**Kick-off: three-phase permanent-magnet AC servo motor, frame 115**

A company that sells servo drives wants a motor to offer with them under its own name. Its customers build machine tools and handling axes. We make the motor under contract, 10,000 a year.

**Performance**
- 8 N m at standstill, 32 N m peak, 2.5 kW.
- 4,500 rpm on any bus from 540 to 700 V (400 V mains); 6,000 rpm top on 700 V.
- The drive gives at most 42 A crest, for 0.4 s.
- A belt pulls 600 N across the middle of the shaft end. Bearings should last 15,000 h at 4,500 rpm.
- No holding brake.

**Surroundings**
- Hangs by its flange in still air at 40 °C; no fan or coolant supply. Coolant splashes it: IP65.

**Fits**
- Flange 115 mm square, pilot 95 j6 by 3 mm, four M8 screws on a 130 mm circle, put in from behind.
- Plain shaft end 19 k6 by 40 mm, M6 centre hole.
- The customer's cables end in M23 plugs, one for power and one for feedback. The installer must be able to choose which way each leaves.
- Fed in the order U, V, W, the shaft turns clockwise seen from its end (IEC 60034-8).

**Feedback**
- Position must survive a power cut over at least 1,000 turns. The drive must recognise the motor and its settings at switch-on.

**Limits**
- 350 mm long with the shaft end, 130 mm above the shaft's axis, 10 kg.

**Cost**
- Aim for €320 works cost. Tooling may be spent where the volume repays it.

**Shop**
- We have presses, machining, moulding, winding, painting and assembly. Suppliers cover forgings, sand and pressure castings, sintered parts, extrusions, springs, fasteners, heat treatment, rubber and circuit boards.

---

**1. What the numbers ask for**

- The continuous case is heat: 8 N m in still air. The peak case is 32 N m, for the magnets, the press fits and the joints.
- 2.5 kW at 4,500 rpm (471 rad/s) is 5.3 N m. That means less copper loss than at standstill, but adds iron loss at 300 Hz, so either case may govern the heat.
- The belt pulls 20 mm ahead of the mounting face. With bearings centred 21.5 and 191 mm behind it, the front one carries 600 × 211 / 169.5 = 747 N and the rear one 147 N.

**2. Torque without a fan**

- The stator bore is 62 mm and the stack 100 mm long. 8 N m then takes 8 / (2π × 0.031² × 0.1) = 13 kPa of shear in the air gap, a modest figure for still air.
- Eight poles and 24 slots give three slots a pole. Twelve coils of 23 turns each span three slots. Four in series make 92 turns a phase, for an estimated 0.77 N m per crest ampere: 10.4 A at standstill and 41.6 A at peak, against the drive's 42 A, before saturation.
- The estimated voltage constant is 66 V per 1,000 rpm. The crest is 420 V at 4,500 rpm, under the lowest bus, and 560 V at 6,000 rpm, which needs the upper end of the bus.
- Two 0.9 mm wires in parallel carry 7.4 A rms over 1.27 mm², or 5.8 A/mm².

**3. A rotor that runs smoothly and stays together**

- With three slots to every pole, all poles would snap to the teeth together. The magnets therefore lie in four rows, each turned 3.75° from the last, which spreads them over one 15° slot pitch. Skewed stator slots would do the same, but they hinder drawing the coils in by machine. Plain arc magnets and four like core segments are also cheaper than skewed magnets.
- Each 10 g magnet pulls outward with 0.010 × 628² × 0.0285 = 112 N at 6,000 rpm. A 0.4 mm glass bandage takes a row's load at about 14 MPa, so the glue does not hold the magnets alone. It leaves a 0.6 mm gap.

**4. A body that grips the stack and sheds heat**

- The housing is a 6061-T6 extrusion, 114 mm across, shrunk on the stack. Corner channels of 9 mm radius let the M8 screws and their key pass.
- Cast iron loses on mass: 0.38 l × 4.5 kg/l adds 1.7 kg, which makes 10.7 kg. Milling from bar loses on cost: a 5.9 kg billet for a part of about 1 kg. Die-cast A380 loses on strength. The tightest fit, 0.30 mm on 107, stretches the wall to 0.30 / 107 × 69,000 = 193 MPa on average, above that alloy's yield of about 160 MPa.
- The loosest fit is 0.16 mm. I estimate the housing at 147 °C when the winding sensor trips at 155 °C; its growth takes 0.15 mm of that. The last 0.01 mm pulls a 3.3 mm wall to 6.4 MPa, which presses 0.4 MPa on the stack and holds about 100 N m at a friction of 0.15, against 32. Yet 5% more growth would leave only about 25.

**5. Four long screws that get tighter when hot**

- M5 tie screws run from the rear housing through the extrusion's own holes into the flange. Short screws at both ends would take eight screws and eight tapped holes, where four of each do.
- The aluminium between head and thread is 171 mm long. At 147 °C it outgrows the steel by 0.24 mm, which adds about 5.6 kN to each screw. So they get only 3 N m, about 3.3 kN. The sum, 8.9 kN over 14.2 mm², is 630 MPa; class 10.9 yields at 940. The usual 8 N m would end above 1,000 MPa.
- Hot, a head alone would press on about 31 mm² of the cast collar: 8,900 / 31 = 290 MPa, above A380's yield of about 160. If the seat settled to that, 160 × 31 = 5.0 kN would be left hot and nothing cold, as cooling takes back 5.6 kN. So a washer under each head, punched from 3 mm C45, bears on 66 mm², for 8,900 / 66 = 135 MPa. It is hollowed on one side, as a round one would strike the drum. It reaches up to 2.5 mm past the head, which bends it to 135 × 2.5² / 2 / 1.5 = 280 MPa; normalised C45 yields at about 340.
- Cold, as tightened, four screws hold 13 kN × 0.15 × 0.055 m = 107 N m by friction.

**6. Bearings for a belt**

- The front bearing is a 6204. At 12.7 kN rating, (12,700 / 747)³ million turns is about 18,000 h at 4,500 rpm. A 6004 on the same shaft would reach about 7,400 h.
- A retainer plate fixes the front outer ring. The rear 6203 slides against a 70 N wave spring, because housing and shaft differ by about 0.2 mm when warm; two fixed bearings would fight that.
- Bending at the circlip groove, 34.5 mm behind the belt, is 31 MPa in the C45 shaft. Even tripled by the groove's notch effect, it stays below the steel's fatigue strength of about 250.

**7. Connectors, encoder and height**

- Angled M23 heads on the rear cover would end 354 mm from the shaft's tip, over the limit. On the body, the box would be a part of its own, as an extrusion has one section throughout, and the encoder's leads would have to cross the rear bearing's wall. So the connector box is cast on the rear housing, above the bearing and encoder.
- The heads swivel through 270° and stand diagonally, 30 mm apart across the motor. In line, the power nose would run into the feedback barrel.
- A bought optical encoder counts 4,096 turns. It sits on a taper, with a spring coupling that takes end play. A memory board behind it is to hold the motor's data and field angle; its chip isn't in the model yet.

**8. Keeping coolant out**

- O-rings of 1.5 mm cord, squeezed 23%, seal the spigots. A gasket squeezed 20% seals the lid, and a lip seal faces outward on the shaft. All are FKM, because their seats may pass 100 °C.

**Making**

- Flange, rear housing, cover and connector plate: A380 die castings, with 0.5 mm left on machined faces. 10,000 a year repays the dies, and only seats, joint faces, holes and the cover's notches are cut.
- Stator and rotor sheets: progressive dies, 0.5 mm M400-50A, 200 of each.
- Housing: extruded, sawn and bored. Shaft: turned, then ground on its fits.
- Slot liners and wedges: formed laminate cut to length as the stator is wound.
- Bought: bearings, seals, magnets, encoder, and connectors as a kit.

**Cables**

- Brown, black and grey phase leads, in that order for clockwise rotation, end with earth and sensor in a six-way socket in the box. The power connector plugs in there, with a loop long enough to lift the lid.
- The shielded encoder harness rises through a window of its own.

**Assembly and service**

1. Bond the stator sheets; insert liners, coils and wedges; impregnate.
2. Warm the housing to 180 °C and lower it over the stator.
3. Press the rotor segments on the shaft between two balance rings, wind the bandage, magnetise, balance.
4. Press on the rear bearing. Fit the front bearing and retainer in the flange, press this on the shaft, and fit the circlip through the seal's bore.
5. Guide the rotor in with a fixture; add the rear housing; lay on the tie screws' washers and tighten the screws crosswise; press in the shaft seal.
6. Fit encoder and board, connect the power leads, close the lid, fit the feedback head, close the cover.

For service, two notches let a lever lift the cover, which opens the encoder's room.

**Check against the brief**

| Target | Verdict |
|---|---|
| 8 N m, 2.5 kW in still air | To be tested; copper loss about 90 W at standstill. Iron loss at 4,500 rpm must be worked out before release; if too high, the sheets must be thinner |
| 32 N m within 42 A | To be tested; 41.6 A leaves almost no margin. If saturation costs over 1%, the stack must grow |
| 4,500 rpm on any bus; 6,000 on 700 V | To be tested; crest 420 and 560 V by estimate |
| 600 N belt, 15,000 h | Met for fatigue, 18,000 h at the front bearing; grease life to be tested |
| IP65 | To be tested |
| Flange, shaft end, M23 plugs | Met: 115 square, 95 j6 × 3, four 9 mm holes on 130; 19 k6 × 40 with M6; two M23 noses |
| Choice of cable direction | Met backward, outward and forward; turned inward, one connector can meet the other |
| Clockwise rotation | Met by the lead order: each phase's coils lie 30° clockwise of the last's |
| No holding brake | Met, none fitted |
| 1,000 turns kept; motor recognised | Turns met, 4,096; recognition open until the board has its memory chip |
| 350 mm long | Met, 313; 315 as the feedback head swings |
| 130 mm above the axis | Met, 116.5 |
| 10 kg | Met, 9.0 |
| €320 | Not costed; parts and labour must be priced before release; served by the extrusion, die castings, straight slots and plain magnets |

Weak spots that stay open:

- At the tightest shrink fit the thin walls reach an estimated 220 MPa against a yield of 240, and the metal may give slightly at the channel roots and beside the screw holes. The local stress must be worked out, and the tightest fit eased if it yields.
- At the loosest fit, little grip is left when hot. Closer tolerances must raise that fit, or a pin must hold the stack.
- Hot, each tie screw's washer presses on the cast collar with 135 MPa. That is below A380's yield of about 160, but the seat may still creep and cost preload once the motor cools. Before release, a test must show that the preload outlasts creep at 147 °C and cooling.
- The encoder runs at an estimated 100 to 110 °C against its 115 °C limit. The winding sensor trips too late to guard it, so its own overheat warning must stop the drive. Whether the buyer's drive does so is still to be asked. If tests pass 115 °C, a hotter-rated encoder is needed.

design.py (build123d, millimetres) builds the pieces and their assembly, and ends with product, the parts list, where each made piece names the folder of its shop programs. Its other words: bodies: what moves as one, the first standing still; joins: how the copies of a body hold; joints: a tree, each at 0 in the pose drawn; after: joints that move first; holds_by: the pair that keeps a setting, or hand, or load; flexible: thin and springy; stops: copies that meet at the end of a range; cables: drawn only; order: each copy with the way it comes from, and how far; show: about six seconds of the product at work; stands: false if it is held, hung or bolted down; mounted: what a wall, door or bench holds; part_of: the larger machine; carries: the load of its use; yearly: how many are made in a year; spec: the ratings, loads, sizes and flows of such a product; drives: what moves each axis; tolerances: datums, sizes and fits that matter, by piece. Part 1 of 3:

FILE: design.py
"""Three-phase permanent-magnet AC servo motor, frame 115: plain shaft, multiturn encoder, no brake, two swivelling connectors.

Pieces on the motor's axis are built along z, with the shaft end toward +z and the connector side toward +y.
Places named ..._AT are measured along the axis from the mounting face; the body lies behind it.
"""
import math

from build123d import *


# Castings
STOCK = 0.5  # left on faces that are cut
DRAFT_OUT, DRAFT_IN, DRUM_DRAFT = 1.5, 3, 0.55
CAST_WALL, CAST_FILLET = 3.5, 1.2
LEAD_IN, EDGE_BREAK = 0.5, 0.4

FLANGE, FLANGE_T, FLANGE_R = 115, 11, 15
PILOT_D, PILOT_H = 95, 3
BOLT_CIRCLE, BOLT_HOLE = 130, 9
RECESS_D, RECESS_FLOOR_AT = 86, -11
HUB_D, HUB_AT = 47, -3
RIBS, RIB_W, RIB_AT = 8, 2.5, -3.5
CORING_CIRCLE, CORING_L, CORING_W, CORING_TURN, CORING_FLOOR, TIE_LEAD = 114.4, 11, 3.2, 22.5, 4, 3.6
AXIS_HEIGHT = FLANGE / 2

# Stator housing
BODY, BODY_FLAT, BODY_EDGE_R, CHANNEL_R = 114, 75, 3, 9
JOINT_AT = -175
BODY_L = -FLANGE_T - JOINT_AT
MARK_D, MARK_DEPTH, MARK_BREAK, MARK_Y, MARKS_AT = 10, 0.5, 0.3, 25, (-21, -157)
RAW_BORE, REGISTER_D, REGISTER_L = 106, 108, 7
SPIGOT_L, SPIGOT_BORE, SPIGOT_PLAY = 6, 102, 0.03
TIE_X, TIE_Y, TIE_HOLE = 51, 31.5, 6  # four M5 tie screws
TIE_D, TIE_L, TIE_ROLLED, TIE_HEAD_D, TIE_HEAD_H, TIE_KEY, TIE_SOCKET = 5, 181, 22, 8.5, 3.5, 4, 2.3  # low head as DIN 7984, class 10.9
TIE_WASHER_T, TIE_WASHER_RIM, TIE_WASHER_ARM, TIE_WASHER_R, TIE_WASHER_PLAY = 3, 4.6, 6, 2, 0.4  # from the screw: to the collar's edges, and along them
TIE_THREAD, TIE_DRILLED = 8.8, 10

# O-rings of FKM for the housing's heat, greased and squeezed by 23%
CORD, GROOVE_DEPTH, GROOVE_W, GROOVE_FROM = 1.5, 1.15, 2, 2
GROOVE_MIDDLE = GROOVE_FROM + GROOVE_W / 2
UNDER_BORE = 2.5  # an O-ring's bore is so much smaller than the bore that it seals

# Front bearing 6204, located, behind a DIN 3760 seal
SEAL_D, SEAL_OD, SEAL_W, SEAL_AT, SEAL_STOP_D = 20, 35, 7, -10.5, 31
FRONT_BEARING, FRONT_BEARING_AT = (20, 28.6, 7.9, 47, 14), -28.5  # bore, inner ring, ball, outside, width
FRONT_SHIM, SHIM_T, SHIM_PLAY = (37, 47), 0.5, 0.1  # DIN 988; the front one is picked so that the retainer just nips the outer ring
FRONT_SEAT_AT = FRONT_BEARING_AT + FRONT_BEARING[4] + SHIM_T
FRONT_RELIEF_D, FRONT_RELIEF_AT, FRONT_BOSS_D = 36, -12.5, 55
RETAINER_T, RETAINER_BORE, RETAINER_CIRCLE, RETAINER_EAR_R, RETAINER_LUG_W = 2, 39, 58, 5.5, 8
CIRCLIP_GROOVE, CIRCLIP_SLOT, CIRCLIP_T = 19, 1.3, 1.2  # DIN 471
M25_HOLE, M4_HOLE, M4_THREAD, M4_DRILLED, M5_HOLE = 2.7, 4.5, 9.2, 10.5, 5.5

# Stator: 24 slots, 12 coils in two tiers, joined in star
SHEET, SHEETS = 0.5, 200
STACK, STACK_AT = SHEET * SHEETS, -149  # rear face of both stacks
STATOR_D, STATOR_BORE = 107, 62
# The shrink fit lies between 0.16 and 0.3: it alone holds the stack, up to the thermistor's trip, and its stretch asks for a housing of 6061-T6.
# It draws the registers in a little, to a transition fit on their spigots.
SHRINK_FIT = 0.23
SLOTS, TOOTH_W, TOOTH_DEPTH, TOOTH_TIP, SLOT_OPENING, SLOT_R = 24, 4.2, 15.5, 0.9, 2.5, 1.5
SLOT_PITCH = 360 / SLOTS
NOTCH_W, NOTCH_FLOOR, NOTCH_CORNER_R, NOTCH_TURN = 4, 52, 0.5, -SLOT_PITCH / 2  # for the key that lines up the sheets, behind a tooth
SLOT_MOUTH, SLOT_FLOOR = STATOR_BORE / 2 + TOOTH_TIP, STATOR_BORE / 2 + TOOTH_DEPTH
LINER_T = 0.35  # polyester film faced with aramid paper, class F, for liners and wedges
PAPER_T = 0.25  # aramid paper, class H, between the phases
WEDGE_LAP, WEDGE_R = 4, 0.7  # the wedge is a cap whose legs lie inside the liner's
# The heads are pressed to these sizes at most; they keep 3.5 from the bearing retainer's screws and 5 from the rear spigot.
COIL_SPAN, HEAD_FROM, HEAD_STEP, HEAD_H, HEAD_R = 3, 3, 9.5, 15, 2
HEAD_BORE, INNER_HEAD_D, OUTER_HEAD_D, HEAD_SPREAD = 65, 93, 103, 0.2
OUTER_HEAD_BORE, LINER_L = INNER_HEAD_D + 2 * PAPER_T, STACK + 2 * HEAD_FROM
TAPE_T, THERMISTOR = 0.3, (9, 4, 2.5)

# Rotor: eight poles in four rows, stepped through one slot pitch
POLES, ROWS, MAGNET_ARC, MAGNET_T = 8, 4, 36, 3
CORE_D, CORE_BORE, CORE_HOLE, CORE_HOLE_CIRCLE = 54, 25, 7, 39
NUB_W, NUB_H, NUB_R = 4, 1, 0.25  # between the magnets, which they place within a quarter of a degree
CORE_FIT = 0.06  # the seat is knurled and its crests are ground; they hold the punched bores and the aluminium rings when hot
BANDAGE_T = 0.4  # leaves an air gap of 0.6
RING_D, RING_T = 58, 5  # the holes that balancing drills in them differ from rotor to rotor, and are left out

# Shaft: DIN 748 end 19 k6 x 40 with a DIN 332 M6 centre hole
END_D, END_L, END_CHAMFER = 19, 40, 0.8
UNDERCUT_DEPTH, UNDERCUT_W, UNDERCUT_R = 0.3, 2.5, 0.6  # DIN 509 E, at the shoulder
CENTRE_THREAD, CENTRE_DRILLED, CENTRE_SINK = 16, 21, 8
BEARING_FIT = 0.01  # k5
SHOULDER_D, SHOULDER_R, COLLAR_D, COLLAR_L, NECK_D, TAIL_D, TAIL_AT = 25, 0.5, 29, 6, 22, 16, -204
TAPER_D, TAPER_L, TAPER = 9.25, 10, 1 / 10  # takes the encoder's taper shaft
TAPER_DEPTH, TAIL_SINK = 12, 10.4  # a 60 degree centre guards the taper's mouth
TAIL_THREAD, TAIL_DRILLED = 22, 25

# Rear housing
COLLAR_T, COLLAR_EDGE_R, PARTING = 7, 1, -3.5
DRUM_D, REAR_AT = 109, -263
LUG_X, LUG_Y, LUG_R, LUG_BLEND = 32, 46, 4, 2.5
DRUM_L = JOINT_AT - REAR_AT
BOX_L, BOX_W, BOX_R, BOX_TOP = 86, 56, 3.5, 59.5
TIE_CORED = 5.8
BULKHEAD_AT, REAR_HUB_AT, REAR_HUB_D, TAIL_HOLE = -199.5, -183, 47, 27
REAR_BEARING, REAR_BEARING_AT = (17, 24.4, 6.7, 40, 12), -197  # 6203, sliding
REAR_SHIM, SLIDING_PLAY = (28, 40), 0.02  # DIN 988
WAVE_OD, WAVE_ID, WAVE_T, WAVE_HIGH = 39.6, 33.2, 0.5, 1.9  # 3.55 free, 70 N
REAR_SEAT_AT = REAR_BEARING_AT - WAVE_HIGH - SHIM_T
STRUTS, STRUT_H = (30, 150, 210, 330), 9  # ribs round the hub
TAB_CIRCLE, TAB_AT, TAB_BOSS_D = 70, -213, 7.5  # two bosses for the encoder's spring tabs
TAB_THREAD, TAB_DRILLED = 8.5, 9.5
COVER_REGISTER_D, DRUM_BORE, WAIST_D, OPENING_D = 104, 103.4, 101, 18
POCKET, REBATE = (74.6, 44.6, 7), (81, 51, 8.5)  # length, width and corner cut
PLATE_THREAD, PLATE_DRILLED, PLATE_CORED = 7.7, 9, 3
GASKET_T, REBATE_DEPTH = 2, 1.6  # squeezed by 20%
WINDOW_W, WINDOWS_AT = 38, ((-183, -197), (-228, -251))  # for the power leads and the feedback harness
EARTH_AT, EAR_AT, BOX_BOSS_D, BOX_BOSS_TOP, EARTH_TURN = -220, -208, 8, 57.5, 50  # bosses for the earth screw and the power socket's ear

# Rear cover
COVER_T, COVER_CROWN_D, COVER_CROWN_H, COVER_SPIGOT_BORE = 3, 84, 4, 97
PRY_D, PRY_CIRCLE, PRY_DEPTH = 12, 117, 1.5  # a notch above and below, to lever the cover off its O-ring

# Connector plate
PLATE_T, PLATE_H, PLATE_STEP, PLATE_WALL, NOTCH_R = 3.5, 12, 3, 2.5, 5.5
PLATE_SCREWS = (78, 47)
PAD, PAD_H, PAD_R, PAD_BORE = 26, 13, 3, 15
POWER_PAD, FEEDBACK_PAD = (22.5, 15), (-21, -15)  # from the middle of the plate
PLATE_AT, PLATE_Z = JOINT_AT - BOX_L / 2, AXIS_HEIGHT + BOX_TOP
PLATE_ROOM, PAD_BOSS_D, M3_THREAD, M3_DRILLED = (*POCKET[:2], 9), 6.5, 6.5, 8

# M23 angled connectors on 19.8 flanges; each head is held and clamped on its foot by the claw under its lock screw, and lifts off without it
FOOT_T, FOOT_SCREWS, FOOT_HOLE, FOOT_COLLAR_D, FOOT_COLLAR_H, FLUTE_D = 2.5, 19.8, 3.2, 27, 7, 6.2
BARREL_TOP, NOSE_Z, NOSE_D, NOSE_L = 44, 30, 23, 12
POWER_BARREL_D, POWER_FLAT, FEEDBACK_BARREL_D = 28, 12.5, 27  # only the power barrel has a flat
LOCK_X, LOCK_BOSS_D, LOCK_BOSS_Z, LOCK_BOSS_TOP = 16, 7, 11, 19
RELIEF_CIRCLE, RELIEF_R, RELIEF_H, NECK_RIB_W = 34, (4.5, 3), 7, 3  # the flutes over the screws run out in the barrel
CLAW_GROOVE_D, CLAW_GROOVE, CLAW_PLAY, CLAW_HEEL = 19.6, (8, 10), 0.2, 1.5
POWER_NECK, FEEDBACK_NECK = ((27.5, 21), (23.5, 27)), ((22.5, 17.5), (25, 19.5))  # steps: diameter, and end from the barrel's axis
FEEDBACK_SHANK = 2.5  # the feedback nose is plain for so much more behind its thread
SWIVEL_D, SWIVEL_PLAY, SWIVEL_TOP, SWIVEL_RANGE, STOP_H = 22, 0.1, 17, 270, 2
FEEDBACK_FOOT_TURN = 180  # its stop lets the feedback head swing outward and forward, away from the power connector
SWIVEL_SEAL_Z, FOOT_SEAL_BORE = 13.5, 17
NOSE_TIP_D, NOSE_TIP_L, NOSE_SEAL_BORE, NOSE_CORD = 21, 2.4, 19.5, 1  # the ring is 21.5 across, and the plug's nut has a bore of 21.9
NOSE_SEAT_D, NOSE_SEAT_L, NOSE_FIT, INSERT_D, INSERT_L, PIN_OUT, PIN_BACK = 20.5, 6, 0.04, 18, 10, 6, 1
SLEEVE_WALL, SLEEVE_L = 0.5, 18  # round the leads where they pass plate and swivel
POWER_PIN_D, SIGNAL_PIN_D = 2, 1
POWER_PINS = [(-3.5, 3), (3.5, 3), (-3.5, -3), (3.5, -3)]  # earth, U, V, W
POWER_SIGNAL_PINS = [(-1.5, 6.5), (1.5, 6.5), (-1.5, -6.5), (1.5, -6.5)]  # thermistor and the idle brake pair
FEEDBACK_PINS = [(r * math.cos(math.tau * k / n), r * math.sin(math.tau * k / n)) for r, n in ((6.5, 9), (2.2, 3)) for k in range(n)]

# The winding's leads end in a six-way socket in the connector box; the power connector's leads plug into it
WAY_PITCH, POWER_SOCKET, POWER_SOCKET_AT, POWER_SOCKET_Y, POWER_SOCKET_Z = 4.2, (20, 14, 10), -196, -13, 60
PLUG_IN, PLUG_GRIP, PLUG_WALL, EAR_T, LATCH = 9, 7, 0.8, 2, (3.5, 2.4)

# Encoder and memory board
ENCODER_D, ENCODER_FRONT_AT, ENCODER_REAR_AT, ENCODER_SHAFT_D, ENCODER_SCREW_AT = 56, -211, -245, 14, -234
TAB_W, TAB_SWING, ENCODER_LEAD_AT = 18, 16, -228  # the slots let the encoder be turned to the rotor's field
LEAF_T, LEAF_R, FRAME, FRAME_W, FRAME_AT, RIVETS_AT, RIVET_PAD = 0.3, 0.6, 58, 6, -205.5, -219, 6  # the encoder's coupling
POST_D, POST_H, POST_CIRCLE, POSTS = 6, 4, 42, (30, 150, 210, 330)
BOARD_D, BOARD_BORE, BOARD_T, BOARD_HOLE = 54, 10, 1.6, 3.2
BOARD_AT = ENCODER_REAR_AT - POST_H
SOCKET, SOCKET_Y, SOCKET_WALL, PLUG_OUT = (18.25, 4.2, 4.25), 22.5, 0.6, 3  # JST GH, 12 ways
LABEL, LABEL_R, LABEL_AT = (80, 40, 0.2), 2, -95  # rating plate on the far side


def slope(degrees):
    return math.tan(math.radians(degrees))


def polar(radius, degrees):
    return radius * math.cos(math.radians(degrees)), radius * math.sin(math.radians(degrees))


def corners(x, y):
    return [(x, y), (-x, y), (-x, -y), (x, -y)]


def outline(points, plane=Plane.XZ):
    """A closed outline through corners (u, v), or (u, v, radius) where they are rounded; by default a half section to revolve."""
    with BuildSketch(plane) as sketch:
        Polygon(*[p[:2] for p in points], align=None)
        for u, v, *radius in points:
            if radius:
                fillet(sketch.vertices().sort_by_distance((u, v, 0))[0], radius[0])
    return sketch.sketch


def ring(bore, outside, start, end):
    """The half section of a plain ring."""
    return outline([(bore / 2, start), (outside / 2, start), (outside / 2, end), (bore / 2, end)])


def octagon(length, width, cut, radius=3):
    """The corners of a rectangle that is cut back round the plate's screws."""
    x, y = length / 2, width / 2
    quarter = [(x, y - cut), (x - cut, y)]
    half = quarter + [(-u, v) for u, v in reversed(quarter)]
    return [(u, v, radius) for u, v in half + [(-u, -v) for u, v in half]]


def body_corners():
    """The square body with a channel in each corner for the mounting bolts and their key."""
    x, y = BODY / 2, BODY_FLAT / 2
    side = [(x, -y, BODY_EDGE_R), (x, y, BODY_EDGE_R), (y, y, CHANNEL_R)]
    half = side + [(-v, u, r) for u, v, r in side]
    return half + [(-u, -v, r) for u, v, r in half]


def body_outline(plane):
    return outline(body_corners(), plane)


def drum_outline(plane, grow=0.0):
    """The drum with its two decks and four beads, grown by the draft."""
    with BuildSketch(plane) as sketch:
        Circle(DRUM_D / 2 + grow)
        Rectangle(2 * LUG_X, 2 * (LUG_Y + LUG_R + grow))
        with Locations(*corners(LUG_X, LUG_Y)):
            Circle(LUG_R + grow)
        fillet([v for v in sketch.vertices() if abs(math.hypot(v.X, v.Y) - DRUM_D / 2 - grow) < 0.01 and abs(v.Y) > 1], LUG_BLEND - grow)
    return sketch.sketch


def spigot_profile(register, face, way):
    """The cut outline (r, z) of a spigot with its O-ring groove, from its end to its root on the face; way: where it points."""
    r, floor = (register - SPIGOT_PLAY) / 2, register / 2 - GROOVE_DEPTH
    steps = [(r - LEAD_IN, SPIGOT_L), (r, SPIGOT_L - LEAD_IN), (r, GROOVE_FROM + GROOVE_W), (floor, GROOVE_FROM + GROOVE_W), (floor, GROOVE_FROM), (r, GROOVE_FROM), (r, 0)]
    return [(u, face + way * z) for u, z in steps]


def tapped(at, direction, d, pitch, thread, drilled, point=140):
    """A blind tapped hole, as the solid to take away: the thread at its major diameter, the drilled hole and its point."""
    core = (d - pitch) / 2
    tip = core / slope(point / 2) if point < 180 else 0
    with BuildPart() as hole:
        revolve(outline([(0, -1), (d / 2, -1), (d / 2, thread), (core, thread), (core, drilled), (0, drilled + tip)]), Axis.Z)
    return Plane(at, z_dir=direction) * hole.part


# Front flange

TIES = corners(TIE_X, TIE_Y)
VOIDS = TIES + corners(TIE_Y, TIE_X)  # eight, so that the walls of flange and housing are even
BOLTS = [polar(BOLT_CIRCLE / 2, 45 + 90 * k) for k in range(4)]
RETAINER_SCREWS = [polar(RETAINER_CIRCLE / 2, 45 + 90 * k) for k in range(4)]


def flange_casting():
    web, back, spigot_end, boss_end = RECESS_FLOOR_AT - CAST_WALL, -FLANGE_T - STOCK, -FLANGE_T - SPIGOT_L - STOCK, FRONT_BEARING_AT - STOCK
    lean, seat, rim = slope(DRAFT_IN), FRONT_BEARING[3] / 2, RECESS_D / 2
    rim_foot, hub_foot = rim - lean * (PILOT_H - RECESS_FLOOR_AT), HUB_D / 2 + lean * (HUB_AT - RECESS_FLOOR_AT)
    with BuildPart() as casting:
        with BuildSketch(Plane.XY.offset(STOCK)):
            RectangleRounded(FLANGE, FLANGE, FLANGE_R)
        extrude(amount=back - STOCK, taper=DRAFT_OUT)
        Cylinder(SPIGOT_BORE / 2 + 1, 4 * FLANGE_T, mode=Mode.SUBTRACT)
        revolve(outline([
            (SEAL_OD / 2 - 0.3, HUB_AT + STOCK), (HUB_D / 2 - EDGE_BREAK - STOCK, HUB_AT + STOCK), (HUB_D / 2 + lean * EDGE_BREAK, HUB_AT - EDGE_BREAK),
            (hub_foot, RECESS_FLOOR_AT), (rim_foot, RECESS_FLOOR_AT),
            (rim + lean * STOCK, PILOT_H + STOCK), (PILOT_D / 2 + 0.4, PILOT_H + STOCK), (PILOT_D / 2 + 0.6, STOCK, 0.8), (REGISTER_D / 2 + 2, STOCK),
            (REGISTER_D / 2 + 2, back), (REGISTER_D / 2 + 0.7, back, 0.8), (REGISTER_D / 2 + 0.4, spigot_end), (SPIGOT_BORE / 2, spigot_end),
            (SPIGOT_BORE / 2 - 0.7, -CAST_WALL - 1, CAST_FILLET), (rim + CAST_WALL, -CAST_WALL - 1, CAST_FILLET), (rim + CAST_WALL - 0.6, web, 2 * CAST_FILLET),  # cored from behind
            (FRONT_BOSS_D / 2 + 0.7, web, CAST_FILLET), (FRONT_BOSS_D / 2, boss_end), (seat - 0.25, boss_end), (seat - 0.9, FRONT_SEAT_AT - STOCK, 0.8),
            (SEAL_STOP_D / 2 - 0.3, FRONT_SEAT_AT - STOCK), (SEAL_STOP_D / 2 - 0.6, SEAL_AT + STOCK), (SEAL_OD / 2 - 0.75, SEAL_AT + STOCK, 0.8)]), Axis.Z)
        # Eight ribs join hub and rim.
        with BuildSketch(Plane.XY.offset(RIB_AT)):
            with PolarLocations((HUB_D + RECESS_D) / 4, RIBS):
                Rectangle((RECESS_D - HUB_D) / 2 + 2, RIB_W)
        extrude(amount=RECESS_FLOOR_AT - RIB_AT - 1, taper=-DRAFT_IN)
        fillet([e for e in casting.edges(Select.NEW) if RECESS_FLOOR_AT + 1 < e.center().Z < RIB_AT - 1], 2)
        fillet(casting.edges().filter_by_position(Axis.Z, RECESS_FLOOR_AT - 0.01, RECESS_FLOOR_AT + 0.01), CAST_FILLET)
        # Lugs for the retainer's screws
        with BuildSketch(Plane.XY.offset(web)):
            with Locations(*RETAINER_SCREWS):
                Circle(RETAINER_LUG_W / 2 + 0.5)
        extrude(amount=boss_end - web, taper=2)
        fillet([e for e in casting.edges().filter_by_position(Axis.Z, web - 0.01, web + 0.01) if e.geom_type != GeomType.CIRCLE or e.radius < RETAINER_LUG_W], 0.8)
        # Pockets in the rear face keep the corners thin
        with BuildSketch(Plane.XY.offset(back)):
            with PolarLocations(CORING_CIRCLE / 2, 4, 45):
                SlotCenterToCenter(CORING_L, CORING_W, rotation=90)
            for turn in (-CORING_TURN, CORING_TURN):
                with PolarLocations(CORING_CIRCLE / 2, 4, 45 + turn):
                    SlotCenterToCenter(CORING_L / 2, CORING_W, rotation=90)
            with Locations(*VOIDS):
                Circle(TIE_LEAD / 2)
            with Locations(*corners(TIE_X + 1, BODY_FLAT / 2), *corners(BODY_FLAT / 2, TIE_X + 1)):
                Circle(CORING_W / 2)
        extrude(amount=-CORING_FLOOR - back, taper=DRAFT_IN, mode=Mode.SUBTRACT)
        fillet(casting.edges().filter_by_position(Axis.Z, -CORING_FLOOR - 0.01, -CORING_FLOOR + 0.01), 0.6)
        # The mounting holes are cored, and drilled to size.
        with BuildSketch(Plane.XY.offset(back)):
            with Locations(*BOLTS):
                Circle(BOLT_HOLE / 2 - 0.25)
        extrude(amount=STOCK - back, taper=DRAFT_OUT, mode=Mode.SUBTRACT)
    return casting.part


def flange_front_profile():
    """The cut outline (r, z) of pilot and mounting face."""
    return [(RECESS_D / 2 - 1, PILOT_H), (PILOT_D / 2 - LEAD_IN, PILOT_H), (PILOT_D / 2, PILOT_H - LEAD_IN), (PILOT_D / 2, 0)]


def seal_seat_profile():
    return [(HUB_D / 2 + 1, HUB_AT), (SEAL_OD / 2 + 0.3, HUB_AT), (SEAL_OD / 2, HUB_AT - 0.9), (SEAL_OD / 2, SEAL_AT), (SEAL_STOP_D / 2 - 1, SEAL_AT)]


def front_seat_profile():
    seat = FRONT_BEARING[3] / 2
    return [(seat + LEAD_IN, FRONT_BEARING_AT), (seat, FRONT_BEARING_AT + LEAD_IN), (seat, FRONT_SEAT_AT), (FRONT_RELIEF_D / 2, FRONT_SEAT_AT),
            (FRONT_RELIEF_D / 2, FRONT_RELIEF_AT), (SEAL_STOP_D / 2, FRONT_RELIEF_AT), (SEAL_STOP_D / 2, SEAL_AT + 1)]


def recess_edge_profile():
    """The chamfer (r, z) on the pilot's inner edge."""
    return [(RECESS_D / 2 + EDGE_BREAK, PILOT_H), (RECESS_D / 2 - EDGE_BREAK, PILOT_H - 2 * EDGE_BREAK)]


def make_front_flange():
    far, behind, inside = FLANGE, FRONT_BEARING_AT - 2, SPIGOT_BORE / 2 - 2
    with BuildPart() as flange:
        add(flange_casting())
        revolve(outline([*flange_front_profile(), (far, 0), (far, PILOT_H + 2), (RECESS_D / 2 - 1, PILOT_H + 2)]), Axis.Z, mode=Mode.SUBTRACT)
        revolve(outline([*seal_seat_profile(), (0, SEAL_AT), (0, 0), (HUB_D / 2 + 1, 0)]), Axis.Z, mode=Mode.SUBTRACT)
        revolve(outline([*front_seat_profile(), (0, SEAL_AT + 1), (0, behind), (far, behind), (far, -FLANGE_T), *reversed(spigot_profile(REGISTER_D, -FLANGE_T, -1)),
                         (inside, -FLANGE_T - SPIGOT_L), (inside, FRONT_BEARING_AT)]), Axis.Z, mode=Mode.SUBTRACT)
        revolve(outline([*recess_edge_profile(), (RECESS_D / 2 - EDGE_BREAK, PILOT_H)]), Axis.Z, mode=Mode.SUBTRACT)
        with Locations(*BOLTS):
            Hole(BOLT_HOLE / 2)
        # The rim and the mounting holes are broken on both faces.
        for at in (0, -FLANGE_T):
            face = flange.faces().filter_by(Plane.XY).filter_by_position(Axis.Z, at - 0.01, at + 0.01).sort_by(SortBy.AREA)[-1]
            holes = [e for e in face.edges().filter_by(GeomType.CIRCLE) if abs(e.radius - BOLT_HOLE / 2) < 0.01]
            chamfer(face.outer_wire().edges() + holes, EDGE_BREAK)
        add([tapped((x, y, -FLANGE_T), (0, 0, 1), 5, 0.8, TIE_THREAD, TIE_DRILLED, 180) for x, y in TIES], mode=Mode.SUBTRACT)
        add([tapped((x, y, FRONT_BEARING_AT), (0, 0, 1), 4, 0.7, M4_THREAD, M4_DRILLED) for x, y in RETAINER_SCREWS], mode=Mode.SUBTRACT)
    return flange.part


def tie_screw_profile(thread_d=TIE_D):
    """The outline (r, z) from the tip to the top of the head; thread_d: across the threaded end."""
    end, shank, head, run_out = thread_d / 2, TIE_D / 2, TIE_HEAD_D / 2, TIE_ROLLED - TIE_L
    return [(0, -TIE_L), (0.38 * TIE_D, -TIE_L), (end, 0.12 * TIE_D - TIE_L), (end, run_out), (shank, run_out + 1), (shank, -0.2), (shank + 0.2, 0),
            (head, 0), (head, TIE_HEAD_H - 0.4), (head - 0.4, TIE_HEAD_H), (0, TIE_HEAD_H)]


def make_tie_screw():
    with BuildPart() as tie_screw:
        revolve(outline(tie_screw_profile()), Axis.Z)
        with BuildSketch(Plane.XY.offset(TIE_HEAD_H)):
            RegularPolygon(TIE_KEY / 2, 6, major_radius=False)
        extrude(amount=-TIE_SOCKET, mode=Mode.SUBTRACT)
    return tie_screw.part


def make_tie_washer():
    """It spreads the head's load over the cast collar, and is hollowed to clear the drum. Turned over, it fits the two mirrored corners."""
    rim, arm, r = TIE_WASHER_RIM, -TIE_WASHER_ARM, TIE_WASHER_R
    drum = DRUM_D / 2 + slope(DRUM_DRAFT) * (DRUM_L - COLLAR_T)
    with BuildPart() as washer:
        with BuildSketch():
            add(outline([(arm, arm), (rim, arm, r), (rim, rim, r), (arm, rim, r)], Plane.XY))
            with Locations((-TIE_X, -TIE_Y)):
                Circle(drum + TIE_WASHER_PLAY, mode=Mode.SUBTRACT)
            Circle(M5_HOLE / 2, mode=Mode.SUBTRACT)
        extrude(amount=TIE_WASHER_T / 2, both=True)
    return washer.part


def retainer_outline():
    half = RETAINER_SCREWS[0][0] + RETAINER_EAR_R
    return [(x, y, RETAINER_EAR_R) for x, y in corners(half, half)]


def make_bearing_retainer():
    with BuildPart() as retainer:
        extrude(outline(retainer_outline(), Plane.XY), RETAINER_T)
        Hole(RETAINER_BORE / 2)
        with Locations(*RETAINER_SCREWS):
            Hole(M4_HOLE / 2)
    return retainer.part


# Stator housing: z = 0 is its front face

STATOR_STOP = STACK_AT + STACK + FLANGE_T
MARKS = [(y, at + FLANGE_T) for at in MARKS_AT for y in (-MARK_Y, MARK_Y)]


def register_profile(register, face, way):
    """The cut outline (r, z) of a register, from its mouth inward; way: where the spigot goes in."""
    return [(register / 2 + LEAD_IN, face), (register / 2, face + way * 3 * LEAD_IN), (register / 2, face + way * REGISTER_L)]


def stator_seat_profile():
    return [*register_profile(REGISTER_D, -BODY_L, 1), (STATOR_D / 2, -BODY_L + REGISTER_L + 2), (STATOR_D / 2, STATOR_STOP), (RAW_BORE / 2 - 1, STATOR_STOP)]


def make_stator_housing():
    with BuildPart() as housing:
        extrude(body_outline(Plane.XY), -BODY_L)
        chamfer(housing.faces().filter_by(Plane.XY).edges(), EDGE_BREAK)
        Hole(RAW_BORE / 2)
        with Locations(*VOIDS):
            Hole(TIE_HOLE / 2)
        revolve(outline([*register_profile(REGISTER_D, 0, -1), (0, -REGISTER_L), (0, 0)]), Axis.Z, mode=Mode.SUBTRACT)
        revolve(outline([*stator_seat_profile(), (0, STATOR_STOP), (0, -BODY_L)]), Axis.Z, mode=Mode.SUBTRACT)
        with BuildSketch(Plane.YZ.offset(-BODY / 2)):
            with Locations(*MARKS):
                Circle(MARK_D / 2)
        extrude(amount=MARK_DEPTH, mode=Mode.SUBTRACT)
        chamfer(housing.edges(Select.LAST).filter_by(GeomType.CIRCLE).group_by(Axis.X)[0], MARK_BREAK)
    return housing.part


# Stator


def slot_half_width(radius, inset=0.0):
    """The teeth have parallel flanks, so the slot widens outward."""
    return radius * slope(SLOT_PITCH / 2) - (TOOTH_W / 2 + inset) / math.cos(math.radians(SLOT_PITCH / 2))


def slot_room(start, inset):
    """The corners of the room in a slot that lies along +x, from the radius start outward."""
    floor = SLOT_FLOOR - inset
    near, far = slot_half_width(start, inset), slot_half_width(floor, inset)
    return [(start, -near), (floor, -far, SLOT_R - inset), (floor, far, SLOT_R - inset), (start, near)]


def slot_outline():
    bore, gap = STATOR_BORE / 2 - 1, SLOT_OPENING / 2
    return [(bore, -gap), (SLOT_MOUTH, -gap), *slot_room(SLOT_MOUTH, 0), (SLOT_MOUTH, gap), (bore, gap)]


def notch_outline():
    half, rim = NOTCH_W / 2, STATOR_D / 2 + 1
    return [(rim, -half), (rim, half), (NOTCH_FLOOR, half, NOTCH_CORNER_R), (NOTCH_FLOOR, -half, NOTCH_CORNER_R)]


def make_stator_lamination():
    with BuildPart() as lamination:
        with BuildSketch():
            Circle((STATOR_D + SHRINK_FIT) / 2)
            Circle(STATOR_BORE / 2, mode=Mode.SUBTRACT)
            slot = outline(slot_outline(), Plane.XY)
            with PolarLocations(0, SLOTS):
                add(slot, mode=Mode.SUBTRACT)
            add(outline(notch_outline(), Plane.XY), rotation=NOTCH_TURN, mode=Mode.SUBTRACT)
        extrude(amount=SHEET)
    return lamination.part


def wedge_room(inset):
    """The corners of the cap that closes a slot's mouth inside the liner, or, further in, of the room in that cap."""
    base, tips, bend = SLOT_MOUTH + inset - LINER_T, SLOT_MOUTH + WEDGE_LAP, WEDGE_R + LINER_T - inset
    near, far = slot_half_width(base, inset), slot_half_width(tips, inset)
    return [(tips, far), (base, near, bend), (base, -near, bend), (tips, -far)]


def make_slot_liner():
    """Its legs reach up under the tooth tips."""
    with BuildPart() as liner:
        extrude(outline(slot_room(SLOT_MOUTH, 0), Plane.XY), LINER_L / 2, both=True)
        extrude(outline(slot_room(SLOT_MOUTH - 1, LINER_T), Plane.XY), STACK, both=True, mode=Mode.SUBTRACT)
    return liner.part


def make_slot_wedge():
    with BuildPart() as wedge:
        extrude(outline(wedge_room(LINER_T), Plane.XY), LINER_L / 2, both=True)
        extrude(outline(wedge_room(2 * LINER_T), Plane.XY), STACK, both=True, mode=Mode.SUBTRACT)
    return wedge.part


def coil_sides():
    """The two bundles of one coil, which lie three slots apart."""
    bundle = outline([*wedge_room(2 * LINER_T), *slot_room(SLOT_MOUTH + WEDGE_LAP, LINER_T)], Plane.XY)
    with BuildSketch() as sides:
        with PolarLocations(0, 2, -COIL_SPAN * SLOT_PITCH / 2, 2 * COIL_SPAN * SLOT_PITCH):
            add(bundle)
    return sides.sketch


def head_outline(height, bore, outside, span=COIL_SPAN, turn=0.0, grow=0.0):
    """A band of the winding head over span + 1 slots, between the flanks of its outer bundles; grow: beyond those flanks."""
    half = (span + 1) * SLOT_PITCH / 2
    apex = (TOOTH_W / 2 + LINER_T - HEAD_SPREAD - grow) / math.sin(math.radians(half))
    reach = polar(STATOR_D, half)
    with BuildSketch(Plane.XY.offset(height).rotated((0, 0, turn))) as band:
        Circle(outside / 2)
        Circle(bore / 2, mode=Mode.SUBTRACT)
        Polygon((apex, 0), (apex + reach[0], -reach[1]), (apex + reach[0], reach[1]), align=None, mode=Mode.INTERSECT)
    return band.sketch


def make_inner_coil():
    """Its heads pass straight over the two slots between its sides."""
    with BuildPart() as coil:
        extrude(head_outline(STACK / 2 + HEAD_STEP + PAPER_T, HEAD_BORE, INNER_HEAD_D), HEAD_H - HEAD_STEP - PAPER_T)
        fillet(coil.edges().group_by(Axis.Z)[-1], 2 * HEAD_R)
        extrude(coil_sides(), STACK / 2 + HEAD_STEP + PAPER_T)
        mirror(about=Plane.XY)
    return coil.part


def make_outer_coil():
    """Its heads are bent out over the yoke, round the sides of the inner coils."""
    with BuildPart() as coil:
        extrude(head_outline(STACK / 2 + HEAD_FROM, OUTER_HEAD_BORE, OUTER_HEAD_D), HEAD_H - HEAD_FROM)
        fillet(coil.edges().group_by(Axis.Z)[-1], HEAD_R)
        for way in (-1, 1):
            extrude(head_outline(STACK / 2 + HEAD_FROM, HEAD_BORE, OUTER_HEAD_D, 0, way * COIL_SPAN * SLOT_PITCH / 2), HEAD_STEP - HEAD_FROM)
        fillet([e for e in coil.edges().filter_by_position(Axis.Z, STACK / 2 + HEAD_STEP - 0.01, STACK / 2 + HEAD_STEP + 0.01) if math.hypot(e.center().X, e.center().Y) < HEAD_BORE / 2 + 0.5], 2 * HEAD_R)
        extrude(coil_sides(), STACK / 2 + HEAD_FROM)
        mirror(about=Plane.XY)
    return coil.part


COIL_TURNS = [4 * SLOT_PITCH * k for k in range(SLOTS // 4)]  # the outer coils; the inner ones lie halfway between


def make_phase_separator():
    """Paper between all neighbouring coils: a band between the tiers, a hood over each outer coil's foot, and a fin between the inner heads."""
    bore, feet = 2 * SLOT_MOUTH, [turn + way * COIL_SPAN * SLOT_PITCH / 2 for turn in COIL_TURNS for way in (-1, 1)]
    with BuildPart() as separator:  # the strips that the winder tucks in are drawn as one
        extrude([head_outline(HEAD_FROM, bore, INNER_HEAD_D + PAPER_T, 0, foot, PAPER_T).face() for foot in feet], HEAD_STEP + PAPER_T - HEAD_FROM)
        with BuildSketch(Plane.XY.offset(HEAD_FROM)):
            Circle(OUTER_HEAD_BORE / 2)
            Circle(INNER_HEAD_D / 2, mode=Mode.SUBTRACT)
            with PolarLocations(bore / 2, len(COIL_TURNS)):
                Rectangle((INNER_HEAD_D + PAPER_T - bore) / 2, PAPER_T, align=(Align.MIN, Align.CENTER))
        extrude(amount=HEAD_H - HEAD_FROM)
        for foot in feet:
            extrude(head_outline(HEAD_FROM, bore - 1, OUTER_HEAD_D, 0, foot), HEAD_STEP - HEAD_FROM, mode=Mode.SUBTRACT)
    return separator.part


def make_head_tape():
    """Insulates the outer coils' heads from the housing."""
    rim, lip = OUTER_HEAD_D / 2, OUTER_HEAD_D / 2 - HEAD_R - 0.2
    with BuildPart() as tape:
        revolve(outline([(rim, HEAD_FROM), (rim + TAPE_T, HEAD_FROM), (rim + TAPE_T, HEAD_H + TAPE_T, HEAD_R + TAPE_T), (lip, HEAD_H + TAPE_T), (lip, HEAD_H), (rim, HEAD_H, HEAD_R)]), Axis.Z)
    return tape.part


def make_thermistor():
    with BuildPart() as thermistor:
        with BuildSketch():
            RectangleRounded(*THERMISTOR[:2], 1)
        extrude(amount=THERMISTOR[2])
    return thermistor.part


# Rotor

CORE_HOLES = [polar(CORE_HOLE_CIRCLE / 2, 360 / POLES * k) for k in range(POLES)]  # under the poles; they lower the inertia, and take the pins that step the rows
COLLAR_AT, CORE_SEAT_END = STACK_AT + STACK + RING_T, STACK_AT - RING_T - 2
CIRCLIP_AT = FRONT_BEARING_AT + FRONT_BEARING[4]


def undercut_profile():
    end = (END_D + BEARING_FIT) / 2
    return [(end, UNDERCUT_W), (end - UNDERCUT_DEPTH, UNDERCUT_W - UNDERCUT_DEPTH / slope(15)), (end - UNDERCUT_DEPTH, 0, UNDERCUT_R)]


def taper_profile():
    return [(TAPER_D / 2, TAIL_AT), ((TAPER_D - TAPER * TAPER_DEPTH) / 2, TAIL_AT + TAPER_DEPTH)]


def shaft_front_profile():
    """The outline (r, z) from the shaft end to the collar."""
    end, track, seat = (END_D + BEARING_FIT) / 2, SEAL_D / 2, (FRONT_BEARING[0] + BEARING_FIT) / 2
    return [(end - END_CHAMFER, END_L), (end, END_L - END_CHAMFER), *undercut_profile(), (track - 0.15, 0), (track, -1), (track, CIRCLIP_AT + CIRCLIP_SLOT),
            (CIRCLIP_GROOVE / 2, CIRCLIP_AT + CIRCLIP_SLOT), (CIRCLIP_GROOVE / 2, CIRCLIP_AT), (seat, CIRCLIP_AT), (seat, FRONT_BEARING_AT, SHOULDER_R),
            (SHOULDER_D / 2, FRONT_BEARING_AT), (SHOULDER_D / 2, COLLAR_AT + COLLAR_L + 4), (COLLAR_D / 2, COLLAR_AT + COLLAR_L)]


def shaft_rear_profile():
    """The outline (r, z) from the encoder's end to the collar."""
    seat, core, shoulder = (REAR_BEARING[0] + BEARING_FIT) / 2, (CORE_BORE + CORE_FIT) / 2, REAR_BEARING_AT + REAR_BEARING[4]
    return [(TAIL_D / 2 - LEAD_IN, TAIL_AT), (TAIL_D / 2, TAIL_AT + LEAD_IN), (TAIL_D / 2, REAR_BEARING_AT - 2), (seat, REAR_BEARING_AT - 0.5), (seat, shoulder, SHOULDER_R),
            (NECK_D / 2, shoulder), (NECK_D / 2, CORE_SEAT_END - 4), (core, CORE_SEAT_END), (core, COLLAR_AT, SHOULDER_R), (COLLAR_D / 2, COLLAR_AT)]


def make_shaft():
    with BuildPart() as shaft:
        revolve(outline([(0, END_L), *shaft_front_profile(), *reversed(shaft_rear_profile()), (0, TAIL_AT)]), Axis.Z)
        add(tapped((0, 0, END_L), (0, 0, -1), 6, 1, CENTRE_THREAD, CENTRE_DRILLED), mode=Mode.SUBTRACT)
        revolve(outline([(0, END_L), (CENTRE_SINK / 2, END_L), (0, END_L - CENTRE_SINK / 2 / slope(30))]), Axis.Z, mode=Mode.SUBTRACT)
        add(tapped((0, 0, TAIL_AT), (0, 0, 1), 5, 0.8, TAIL_THREAD, TAIL_DRILLED), mode=Mode.SUBTRACT)
        revolve(outline([(0, TAIL_AT), *taper_profile(), (0, TAIL_AT + TAPER_DEPTH)]), Axis.Z, mode=Mode.SUBTRACT)
        revolve(outline([(0, TAIL_AT), (TAIL_SINK / 2, TAIL_AT), (0, TAIL_AT + TAIL_SINK / 2 / slope(30))]), Axis.Z, mode=Mode.SUBTRACT)
    return shaft.part


def make_rotor_lamination():
    with BuildPart() as lamination:
        with BuildSketch():
            Circle(CORE_D / 2)
            with PolarLocations(CORE_D / 2, POLES, 180 / POLES):
                RectangleRounded(2 * NUB_H, NUB_W, NUB_R)
            Circle(CORE_BORE / 2, mode=Mode.SUBTRACT)
            with Locations(*CORE_HOLES):
                Circle(CORE_HOLE / 2, mode=Mode.SUBTRACT)
        extrude(amount=SHEET)
    return lamination.part


def make_balance_ring():
    with BuildPart() as balance_ring:
        revolve(ring(CORE_BORE, RING_D, 0, RING_T), Axis.Z)
        chamfer(balance_ring.edges().filter_by(GeomType.CIRCLE), LEAD_IN)
    return balance_ring.part


def make_magnet():
    with BuildPart() as magnet:
        revolve(ring(CORE_D, CORE_D + 2 * MAGNET_T, 0, STACK / ROWS), Axis.Z, MAGNET_ARC)
    return magnet.part


def make_bandage():
    with BuildPart() as bandage:
        revolve(ring(CORE_D + 2 * MAGNET_T, CORE_D + 2 * (MAGNET_T + BANDAGE_T), 0, STACK), Axis.Z)
    return bandage.part


# Rear housing: z = 0 is its face on the stator housing

LUGS, TAB_SCREWS = corners(LUG_X, LUG_Y), [(TAB_CIRCLE / 2, 0), (-TAB_CIRCLE / 2, 0)]
BOX_PLANE = Plane((0, BOX_TOP, -BOX_L / 2), (0, 0, 1), (0, 1, 0))  # the top of the connector box, with the plate's own x and y
PLATE_HOLES = corners(PLATE_SCREWS[0] / 2, PLATE_SCREWS[1] / 2)
BOX_BOSSES = [(at - PLATE_AT, 0) for at in (EARTH_AT, EAR_AT)]
BEAD_POCKETS = corners(LUG_X + 0.5, LUG_Y + 1.5)
BULKHEAD = BULKHEAD_AT - JOINT_AT
WAIST, DRUM_END = BULKHEAD - CAST_WALL / 2, -DRUM_L - STOCK


def drum_wall():
    """The drum's inner wall (r, z), which is narrowest in the middle of the bulkhead."""
    return [(SPIGOT_BORE / 2, SPIGOT_L + STOCK), (WAIST_D / 2, WAIST), (DRUM_BORE / 2, DRUM_END)]


def bulkhead():
    """The wall between the motor's room and the encoder's, with the bearing hub; it is cut back at the beads, where the metal would be too thick."""
    hub_end, back, floor = REAR_HUB_AT - JOINT_AT + STOCK, BULKHEAD - CAST_WALL, REAR_SEAT_AT - JOINT_AT + STOCK
    seat, rim = REAR_BEARING[3] / 2, WAIST_D / 2 + 0.3
    with BuildPart() as wall:
        revolve(outline([
            (rim + 1, BULKHEAD + 3), (rim, BULKHEAD + 3), (rim, BULKHEAD, 2), (REAR_HUB_D / 2 + 0.8, BULKHEAD, 2), (REAR_HUB_D / 2, hub_end), (seat - 0.25, hub_end),
            (seat - 0.95, floor, 0.8), (TAIL_HOLE / 2 - 0.3, floor), (TAIL_HOLE / 2 - 0.6, back), (rim, back, 2), (rim, back - 3), (rim + 1, back - 3)]), Axis.Z)
        for way in (-1, 1):
            with BuildSketch(Plane.XY.offset(WAIST)):
                with Locations(*[Vector(lug).normalized() * rim for lug in LUGS]):
                    Circle(OPENING_D / 2)
            extrude(amount=6 * way, taper=-DRAFT_IN, mode=Mode.SUBTRACT)
    return wall.part


def rear_housing_casting():
    back, lean = BULKHEAD - CAST_WALL, slope(DRUM_DRAFT)
    with BuildPart() as casting:
        extrude(body_outline(Plane.XY.offset(PARTING)), -COLLAR_T - PARTING, taper=2)
        fillet(casting.edges().group_by(Axis.Z)[0], COLLAR_EDGE_R)
        extrude(body_outline(Plane.XY.offset(PARTING)), STOCK - PARTING, taper=2)
        extrude(drum_outline(Plane.XY.offset(PARTING), lean * (DRUM_L + PARTING)), DRUM_END - PARTING - 1, taper=DRUM_DRAFT)
        split(bisect_by=Plane.XY.offset(DRUM_END), keep=Keep.TOP)
        revolve(outline([(0, STOCK), (REGISTER_D / 2 + 0.7, STOCK), (REGISTER_D / 2 + 0.4, SPIGOT_L + STOCK), (0, SPIGOT_L + STOCK)]), Axis.Z)
        # The connector box narrows toward the rear by the drum's draft.
        front, wide, narrow = BOX_L / 2 + STOCK, BOX_W / 2 + lean * BOX_L / 2, BOX_W / 2 - lean * BOX_L / 2
        plan = [(front, -wide, BOX_R), (front, wide, BOX_R), (-BOX_L / 2, narrow, BOX_R), (-BOX_L / 2, -narrow, BOX_R)]
        extrude(outline(plan, BOX_PLANE.offset(STOCK)), LUG_Y - BOX_TOP)
        fillet([e for e in casting.edges() if e.length > BOX_W and abs(abs(e.center().X) - BOX_W / 2) < 0.5 and e.center().Y < BOX_TOP - 5], 0.8)
        # Its pocket comes down to the drum, with two bosses and a window into each room
        with BuildPart(mode=Mode.SUBTRACT):
            extrude(outline(octagon(*POCKET), BOX_PLANE.offset(STOCK)), LUG_Y - BOX_TOP, taper=DRAFT_IN)
            Cylinder(DRUM_D / 2 - 0.5, 2 * DRUM_L, mode=Mode.SUBTRACT)
            with BuildSketch(BOX_PLANE.offset(BOX_BOSS_TOP - BOX_TOP + STOCK)):
                with Locations(*BOX_BOSSES):
                    Circle(BOX_BOSS_D / 2)
            extrude(amount=-6, taper=-DRAFT_IN, mode=Mode.SUBTRACT)
        with BuildSketch(BOX_PLANE.offset(STOCK)):
            with Locations(*PLATE_HOLES):
                Circle(PLATE_CORED / 2)
        extrude(amount=-PLATE_THREAD, taper=DRAFT_OUT, mode=Mode.SUBTRACT)
        with BuildSketch(BOX_PLANE):
            for start, end in WINDOWS_AT:
                with Locations(((start + end) / 2 - PLATE_AT, 0)):
                    RectangleRounded(start - end, WINDOW_W, 6)
        extrude(amount=LUG_Y - BOX_TOP - 3, taper=DRAFT_IN, mode=Mode.SUBTRACT)
        # The motor's room with the bearing hub and its ribs, and the encoder's room
        revolve(outline([(0, SPIGOT_L + STOCK), *drum_wall(), (0, DRUM_END)]), Axis.Z, mode=Mode.SUBTRACT)
        add(bulkhead())
        with BuildSketch(Plane.XY.offset(BULKHEAD - 1)):
            with Locations(*[Rot(0, 0, turn) * Pos((REAR_HUB_D + SPIGOT_BORE) / 4, 0) for turn in STRUTS]):
                Rectangle((SPIGOT_BORE - REAR_HUB_D) / 2 + 2, CAST_WALL)
        extrude(amount=STRUT_H + 1, taper=DRAFT_IN)
        with BuildSketch(Plane.XY.offset(back + 1)):
            with Locations(*TAB_SCREWS):
                Circle(TAB_BOSS_D / 2 + 0.4)
        extrude(amount=TAB_AT - JOINT_AT - STOCK - back - 1, taper=DRAFT_IN)
        # Cored holes for the tie screws
        with BuildSketch(Plane.XY.offset(STOCK)):
            with Locations(*TIES):
                Circle(TIE_CORED / 2 + slope(DRAFT_OUT) * COLLAR_T)
        extrude(amount=-COLLAR_T - STOCK, taper=DRAFT_OUT, mode=Mode.SUBTRACT)
        # A pocket where each bead meets the collar
        with BuildSketch(Plane.XY.offset(STOCK)):
            with Locations(*BEAD_POCKETS):
                Circle(TIE_LEAD / 2)
        extrude(amount=-COLLAR_T, taper=DRAFT_IN, mode=Mode.SUBTRACT)
    return casting.part


def rear_seat_profile():
    seat, face, floor = (REAR_BEARING[3] + SLIDING_PLAY) / 2, REAR_HUB_AT - JOINT_AT, REAR_SEAT_AT - JOINT_AT
    return [(REAR_HUB_D / 2 + 1, face), (seat + 2 * LEAD_IN, face), (seat, face - 2 * LEAD_IN), (seat, floor), (TAIL_HOLE / 2, floor), (TAIL_HOLE / 2, BULKHEAD - CAST_WALL - 0.5)]


def make_rear_housing():
    far, ahead, inside = FLANGE, SPIGOT_L + 2, SPIGOT_BORE / 2 - 2
    with BuildPart() as housing:
        add(rear_housing_casting())
        revolve(outline([(inside, ahead), (inside, SPIGOT_L), *spigot_profile(REGISTER_D, 0, 1), (far, 0), (far, ahead)]), Axis.Z, mode=Mode.SUBTRACT)
        revolve(outline([*rear_seat_profile(), (0, BULKHEAD - CAST_WALL - 0.5), (0, 0), (REAR_HUB_D / 2 + 1, 0)]), Axis.Z, mode=Mode.SUBTRACT)
        with BuildSketch(Plane.XY.offset(TAB_AT - JOINT_AT)):
            with Locations(*TAB_SCREWS):
                Circle(TAB_BOSS_D)
        extrude(amount=-2, mode=Mode.SUBTRACT)
        add([tapped((x, y, TAB_AT - JOINT_AT), (0, 0, 1), 3, 0.5, TAB_THREAD, TAB_DRILLED) for x, y in TAB_SCREWS], mode=Mode.SUBTRACT)
        revolve(outline([(far, -DRUM_L - 2), (far, -DRUM_L), *register_profile(COVER_REGISTER_D, -DRUM_L, 1), (inside, REGISTER_L - DRUM_L), (inside, -DRUM_L - 2)]), Axis.Z, mode=Mode.SUBTRACT)
        add([tapped((x, y, -DRUM_L), (0, 0, 1), 4, 0.7, M4_THREAD, M4_DRILLED) for x, y in LUGS], mode=Mode.SUBTRACT)
        split(bisect_by=BOX_PLANE, keep=Keep.BOTTOM)
        extrude(outline(octagon(*REBATE, 4), BOX_PLANE), -REBATE_DEPTH, mode=Mode.SUBTRACT)
        add([tapped(BOX_PLANE.from_local_coords(at), (0, -1, 0), 4, 0.7, PLATE_THREAD, PLATE_DRILLED) for at in PLATE_HOLES], mode=Mode.SUBTRACT)
        with Locations(BOX_PLANE.offset(BOX_BOSS_TOP - BOX_TOP)), Locations(*BOX_BOSSES):
            Cylinder(BOX_BOSS_D / 2 + 1, 2, align=(Align.CENTER, Align.CENTER, Align.MIN), mode=Mode.SUBTRACT)
            Hole(2, 9)
    return housing.part


# Rear cover: z = 0 is its face on the rear housing

PRY_NOTCHES = [(0, PRY_CIRCLE / 2), (0, -PRY_CIRCLE / 2)]


def cover_casting():
    crown, top = COVER_CROWN_D / 2, -COVER_T - COVER_CROWN_H
    with BuildPart() as casting:
        extrude(drum_outline(Plane.XY.offset(STOCK)), -COVER_T - STOCK, taper=2)
        fillet(casting.edges().group_by(Axis.Z)[0], 0.8)
        revolve(outline([(0, SPIGOT_L + STOCK), (COVER_REGISTER_D / 2 + 0.4, SPIGOT_L + STOCK), (COVER_REGISTER_D / 2 + 0.7, STOCK, 0.8), (DRUM_D / 2 - 0.5, STOCK),
                         (DRUM_D / 2 - 2, -COVER_T), (crown + 0.15, -COVER_T, 0.8), (crown, top, 0.8), (0, top)]), Axis.Z)
        revolve(outline([(0, SPIGOT_L + STOCK), (COVER_SPIGOT_BORE / 2, SPIGOT_L + STOCK), (COVER_SPIGOT_BORE / 2 - 0.4, 0, CAST_FILLET), (crown - COVER_T, 0, CAST_FILLET),
                         (crown - COVER_T - 0.3, top + COVER_T - 0.5, CAST_FILLET), (0, top + COVER_T - 0.5)]), Axis.Z, mode=Mode.SUBTRACT)
    return casting.part

def make_rear_cover():
    far, ahead, inside = FLANGE, SPIGOT_L + 2, COVER_SPIGOT_BORE / 2 - 2
    with BuildPart() as cover:
        add(cover_casting())
        revolve(outline([(inside, ahead), (inside, SPIGOT_L), *spigot_profile(COVER_REGISTER_D, 0, 1), (far, 0), (far, ahead)]), Axis.Z, mode=Mode.SUBTRACT)
        with Locations(*LUGS):
            Hole(M4_HOLE / 2)
        with BuildSketch():
            with Locations(*PRY_NOTCHES):
                Circle(PRY_D / 2)
        extrude(amount=-PRY_DEPTH, mode=Mode.SUBTRACT)
    return cover.part


# Connector plate: z = 0 is its underside, x runs along the motor

PADS = (POWER_PAD, FEEDBACK_PAD)
FOOT_HOLES = corners(FOOT_SCREWS / 2, FOOT_SCREWS / 2)
PAD_HOLES = [(x + u, y + v) for x, y in PADS for u, v in FOOT_HOLES]


def plate_casting():
    ceiling = PLATE_H - PLATE_WALL
    with BuildPart() as casting:
        with BuildSketch(Plane.XY.offset(PLATE_T - 1)) as lid:
            Rectangle(BOX_L - 2 * PLATE_STEP + 1, BOX_W - 2 * PLATE_STEP + 1)
            with Locations(*PLATE_HOLES):
                Circle(NOTCH_R - 0.5, mode=Mode.SUBTRACT)
            fillet(lid.vertices(), 1.5)
        extrude(amount=PLATE_H - PLATE_T + 1, taper=2)
        fillet(casting.edges().group_by(Axis.Z)[-1], 0.8)
        with BuildSketch(Plane.XY.offset(-STOCK)):
            RectangleRounded(BOX_L, BOX_W, BOX_R)
        extrude(amount=PLATE_T + STOCK, taper=DRAFT_OUT)
        fillet(casting.faces().filter_by(Plane.XY).sort_by(Axis.Z)[1].inner_wires()[0].edges(), 0.8)
        with BuildSketch(Plane.XY.offset(-STOCK)):
            with Locations(*PADS):
                RectangleRounded(PAD, PAD, PAD_R)
        extrude(amount=PAD_H + 2 * STOCK, taper=DRAFT_OUT)
        # The room for the leads, with a boss for each blind screw hole
        with BuildPart(mode=Mode.SUBTRACT) as hollow:
            extrude(outline(octagon(*PLATE_ROOM), Plane.XY.offset(-STOCK)), ceiling + STOCK, taper=DRAFT_IN)
            fillet(hollow.edges().group_by(Axis.Z)[-1], CAST_FILLET)
        with BuildSketch(Plane.XY.offset(ceiling + 1)):
            for x, y in PAD_HOLES:
                wall = math.copysign(PLATE_ROOM[0] / 2 - 1.5, x)
                if abs(y) < PLATE_ROOM[1] / 2 and abs(wall - x) < PAD_BOSS_D:
                    SlotCenterPoint(((x + wall) / 2, y), (wall, y), PAD_BOSS_D + 0.8)
                elif abs(y) < PLATE_ROOM[1] / 2:
                    with Locations((x, y)):
                        Circle(PAD_BOSS_D / 2 + 0.4)
        extrude(amount=PAD_H - M3_DRILLED - 2 - ceiling - 1, taper=DRAFT_IN)
        with BuildSketch(Plane.XY.offset(PAD_H + STOCK)):
            with Locations(*PADS):
                Circle(PAD_BORE / 2)
        extrude(amount=ceiling - PAD_H - STOCK - CAST_FILLET, taper=DRAFT_IN, mode=Mode.SUBTRACT)
    return casting.part


def make_connector_plate():
    with BuildPart() as plate:
        add(plate_casting())
        split(bisect_by=Plane.XY, keep=Keep.TOP)
        split(bisect_by=Plane.XY.offset(PAD_H), keep=Keep.BOTTOM)
        with Locations(*PLATE_HOLES):
            Hole(M4_HOLE / 2)
        add([tapped((x, y, PAD_H), (0, 0, -1), 3, 0.5, M3_THREAD, M3_DRILLED) for x, y in PAD_HOLES], mode=Mode.SUBTRACT)
    return plate.part


GASKET_OUTLINE, GASKET_WINDOW = octagon(REBATE[0] - 0.4, REBATE[1] - 0.4, REBATE[2], 4), octagon(POCKET[0] - 0.4, POCKET[1] - 0.4, POCKET[2])


def make_plate_gasket():
    with BuildPart() as gasket:
        extrude(outline(GASKET_OUTLINE, Plane.XY), GASKET_T)
        extrude(outline(GASKET_WINDOW, Plane.XY), GASKET_T, mode=Mode.SUBTRACT)
    return gasket.part


def make_rating_plate():
    with BuildPart() as label:
        with BuildSketch():
            RectangleRounded(*LABEL[:2], LABEL_R)
        extrude(amount=LABEL[2])
    return label.part


# Connectors: z = 0 is the foot's underside, the nose points along +x

STOP_ARC = (360 - SWIVEL_RANGE) / 2
ACROSS_NECK = Plane((0, 0, NOSE_Z), (0, 1, 0), (1, 0, 0))


def make_connector_foot():
    spigot = SWIVEL_D - SWIVEL_PLAY
    with BuildPart() as foot:
        with BuildSketch():
            RectangleRounded(PAD, PAD, PAD_R)
        extrude(amount=FOOT_T)
        with BuildSketch(Plane.XY.offset(FOOT_T)):
            Circle(FOOT_COLLAR_D / 2)
            with Locations(*FOOT_HOLES):
                Circle(FLUTE_D / 2 - 0.1, mode=Mode.SUBTRACT)
        extrude(amount=FOOT_COLLAR_H - FOOT_T)
        revolve(ring(PAD_BORE, spigot, FOOT_COLLAR_H, SWIVEL_TOP), Axis.Z)
        chamfer(foot.edges().group_by(Axis.Z)[-1].sort_by(SortBy.RADIUS)[-1], LEAD_IN)
        revolve(ring(spigot - 4, spigot - 1, SWIVEL_TOP, SWIVEL_TOP + STOP_H).rotate(Axis.Z, 180), Axis.Z, STOP_ARC)  # the swivel's stop
        Hole(PAD_BORE / 2)
        with Locations(*FOOT_HOLES):
            Hole(FOOT_HOLE / 2)
        revolve(ring(SWIVEL_D - 2 * GROOVE_DEPTH, SWIVEL_D, SWIVEL_SEAL_Z - GROOVE_W / 2, SWIVEL_SEAL_Z + GROOVE_W / 2), Axis.Z, mode=Mode.SUBTRACT)
        revolve(ring(CLAW_GROOVE_D, SWIVEL_D, *CLAW_GROOVE), Axis.Z, mode=Mode.SUBTRACT)
        revolve(ring(FOOT_SEAL_BORE, FOOT_SEAL_BORE + 2 * GROOVE_W, 0, GROOVE_DEPTH), Axis.Z, mode=Mode.SUBTRACT)
    return foot.part


def lock_outline(height, grow=0.0):
    """The plan of the lock screw's boss and of the claw under it."""
    with BuildSketch(Plane.XY.offset(height)) as plan:
        SlotCenterPoint((-LOCK_X / 2, 0), (-LOCK_X, 0), LOCK_BOSS_D + 2 * grow)
    return plan.sketch


def power_elbow():
    """A barrel with a flat at its back, and a stepped neck under a rib."""
    with BuildPart() as elbow:
        revolve(outline([(0, FOOT_COLLAR_H), (POWER_BARREL_D / 2 - 0.3, FOOT_COLLAR_H), (POWER_BARREL_D / 2, BARREL_TOP, 0.8), (0, BARREL_TOP)]), Axis.Z)
        split(bisect_by=Plane.YZ.offset(-POWER_FLAT), keep=Keep.TOP)
        for d, length in POWER_NECK:
            with BuildSketch(ACROSS_NECK.offset(2)):
                Circle(d / 2 - 0.25)
            extrude(amount=length - 2)
            chamfer(elbow.edges().group_by(Axis.X)[-1], 0.6)
        with Locations((0, 0, BARREL_TOP)):
            Box(POWER_NECK[0][1], NECK_RIB_W, 2, align=(Align.MIN, Align.CENTER, Align.MAX))
    return elbow.part
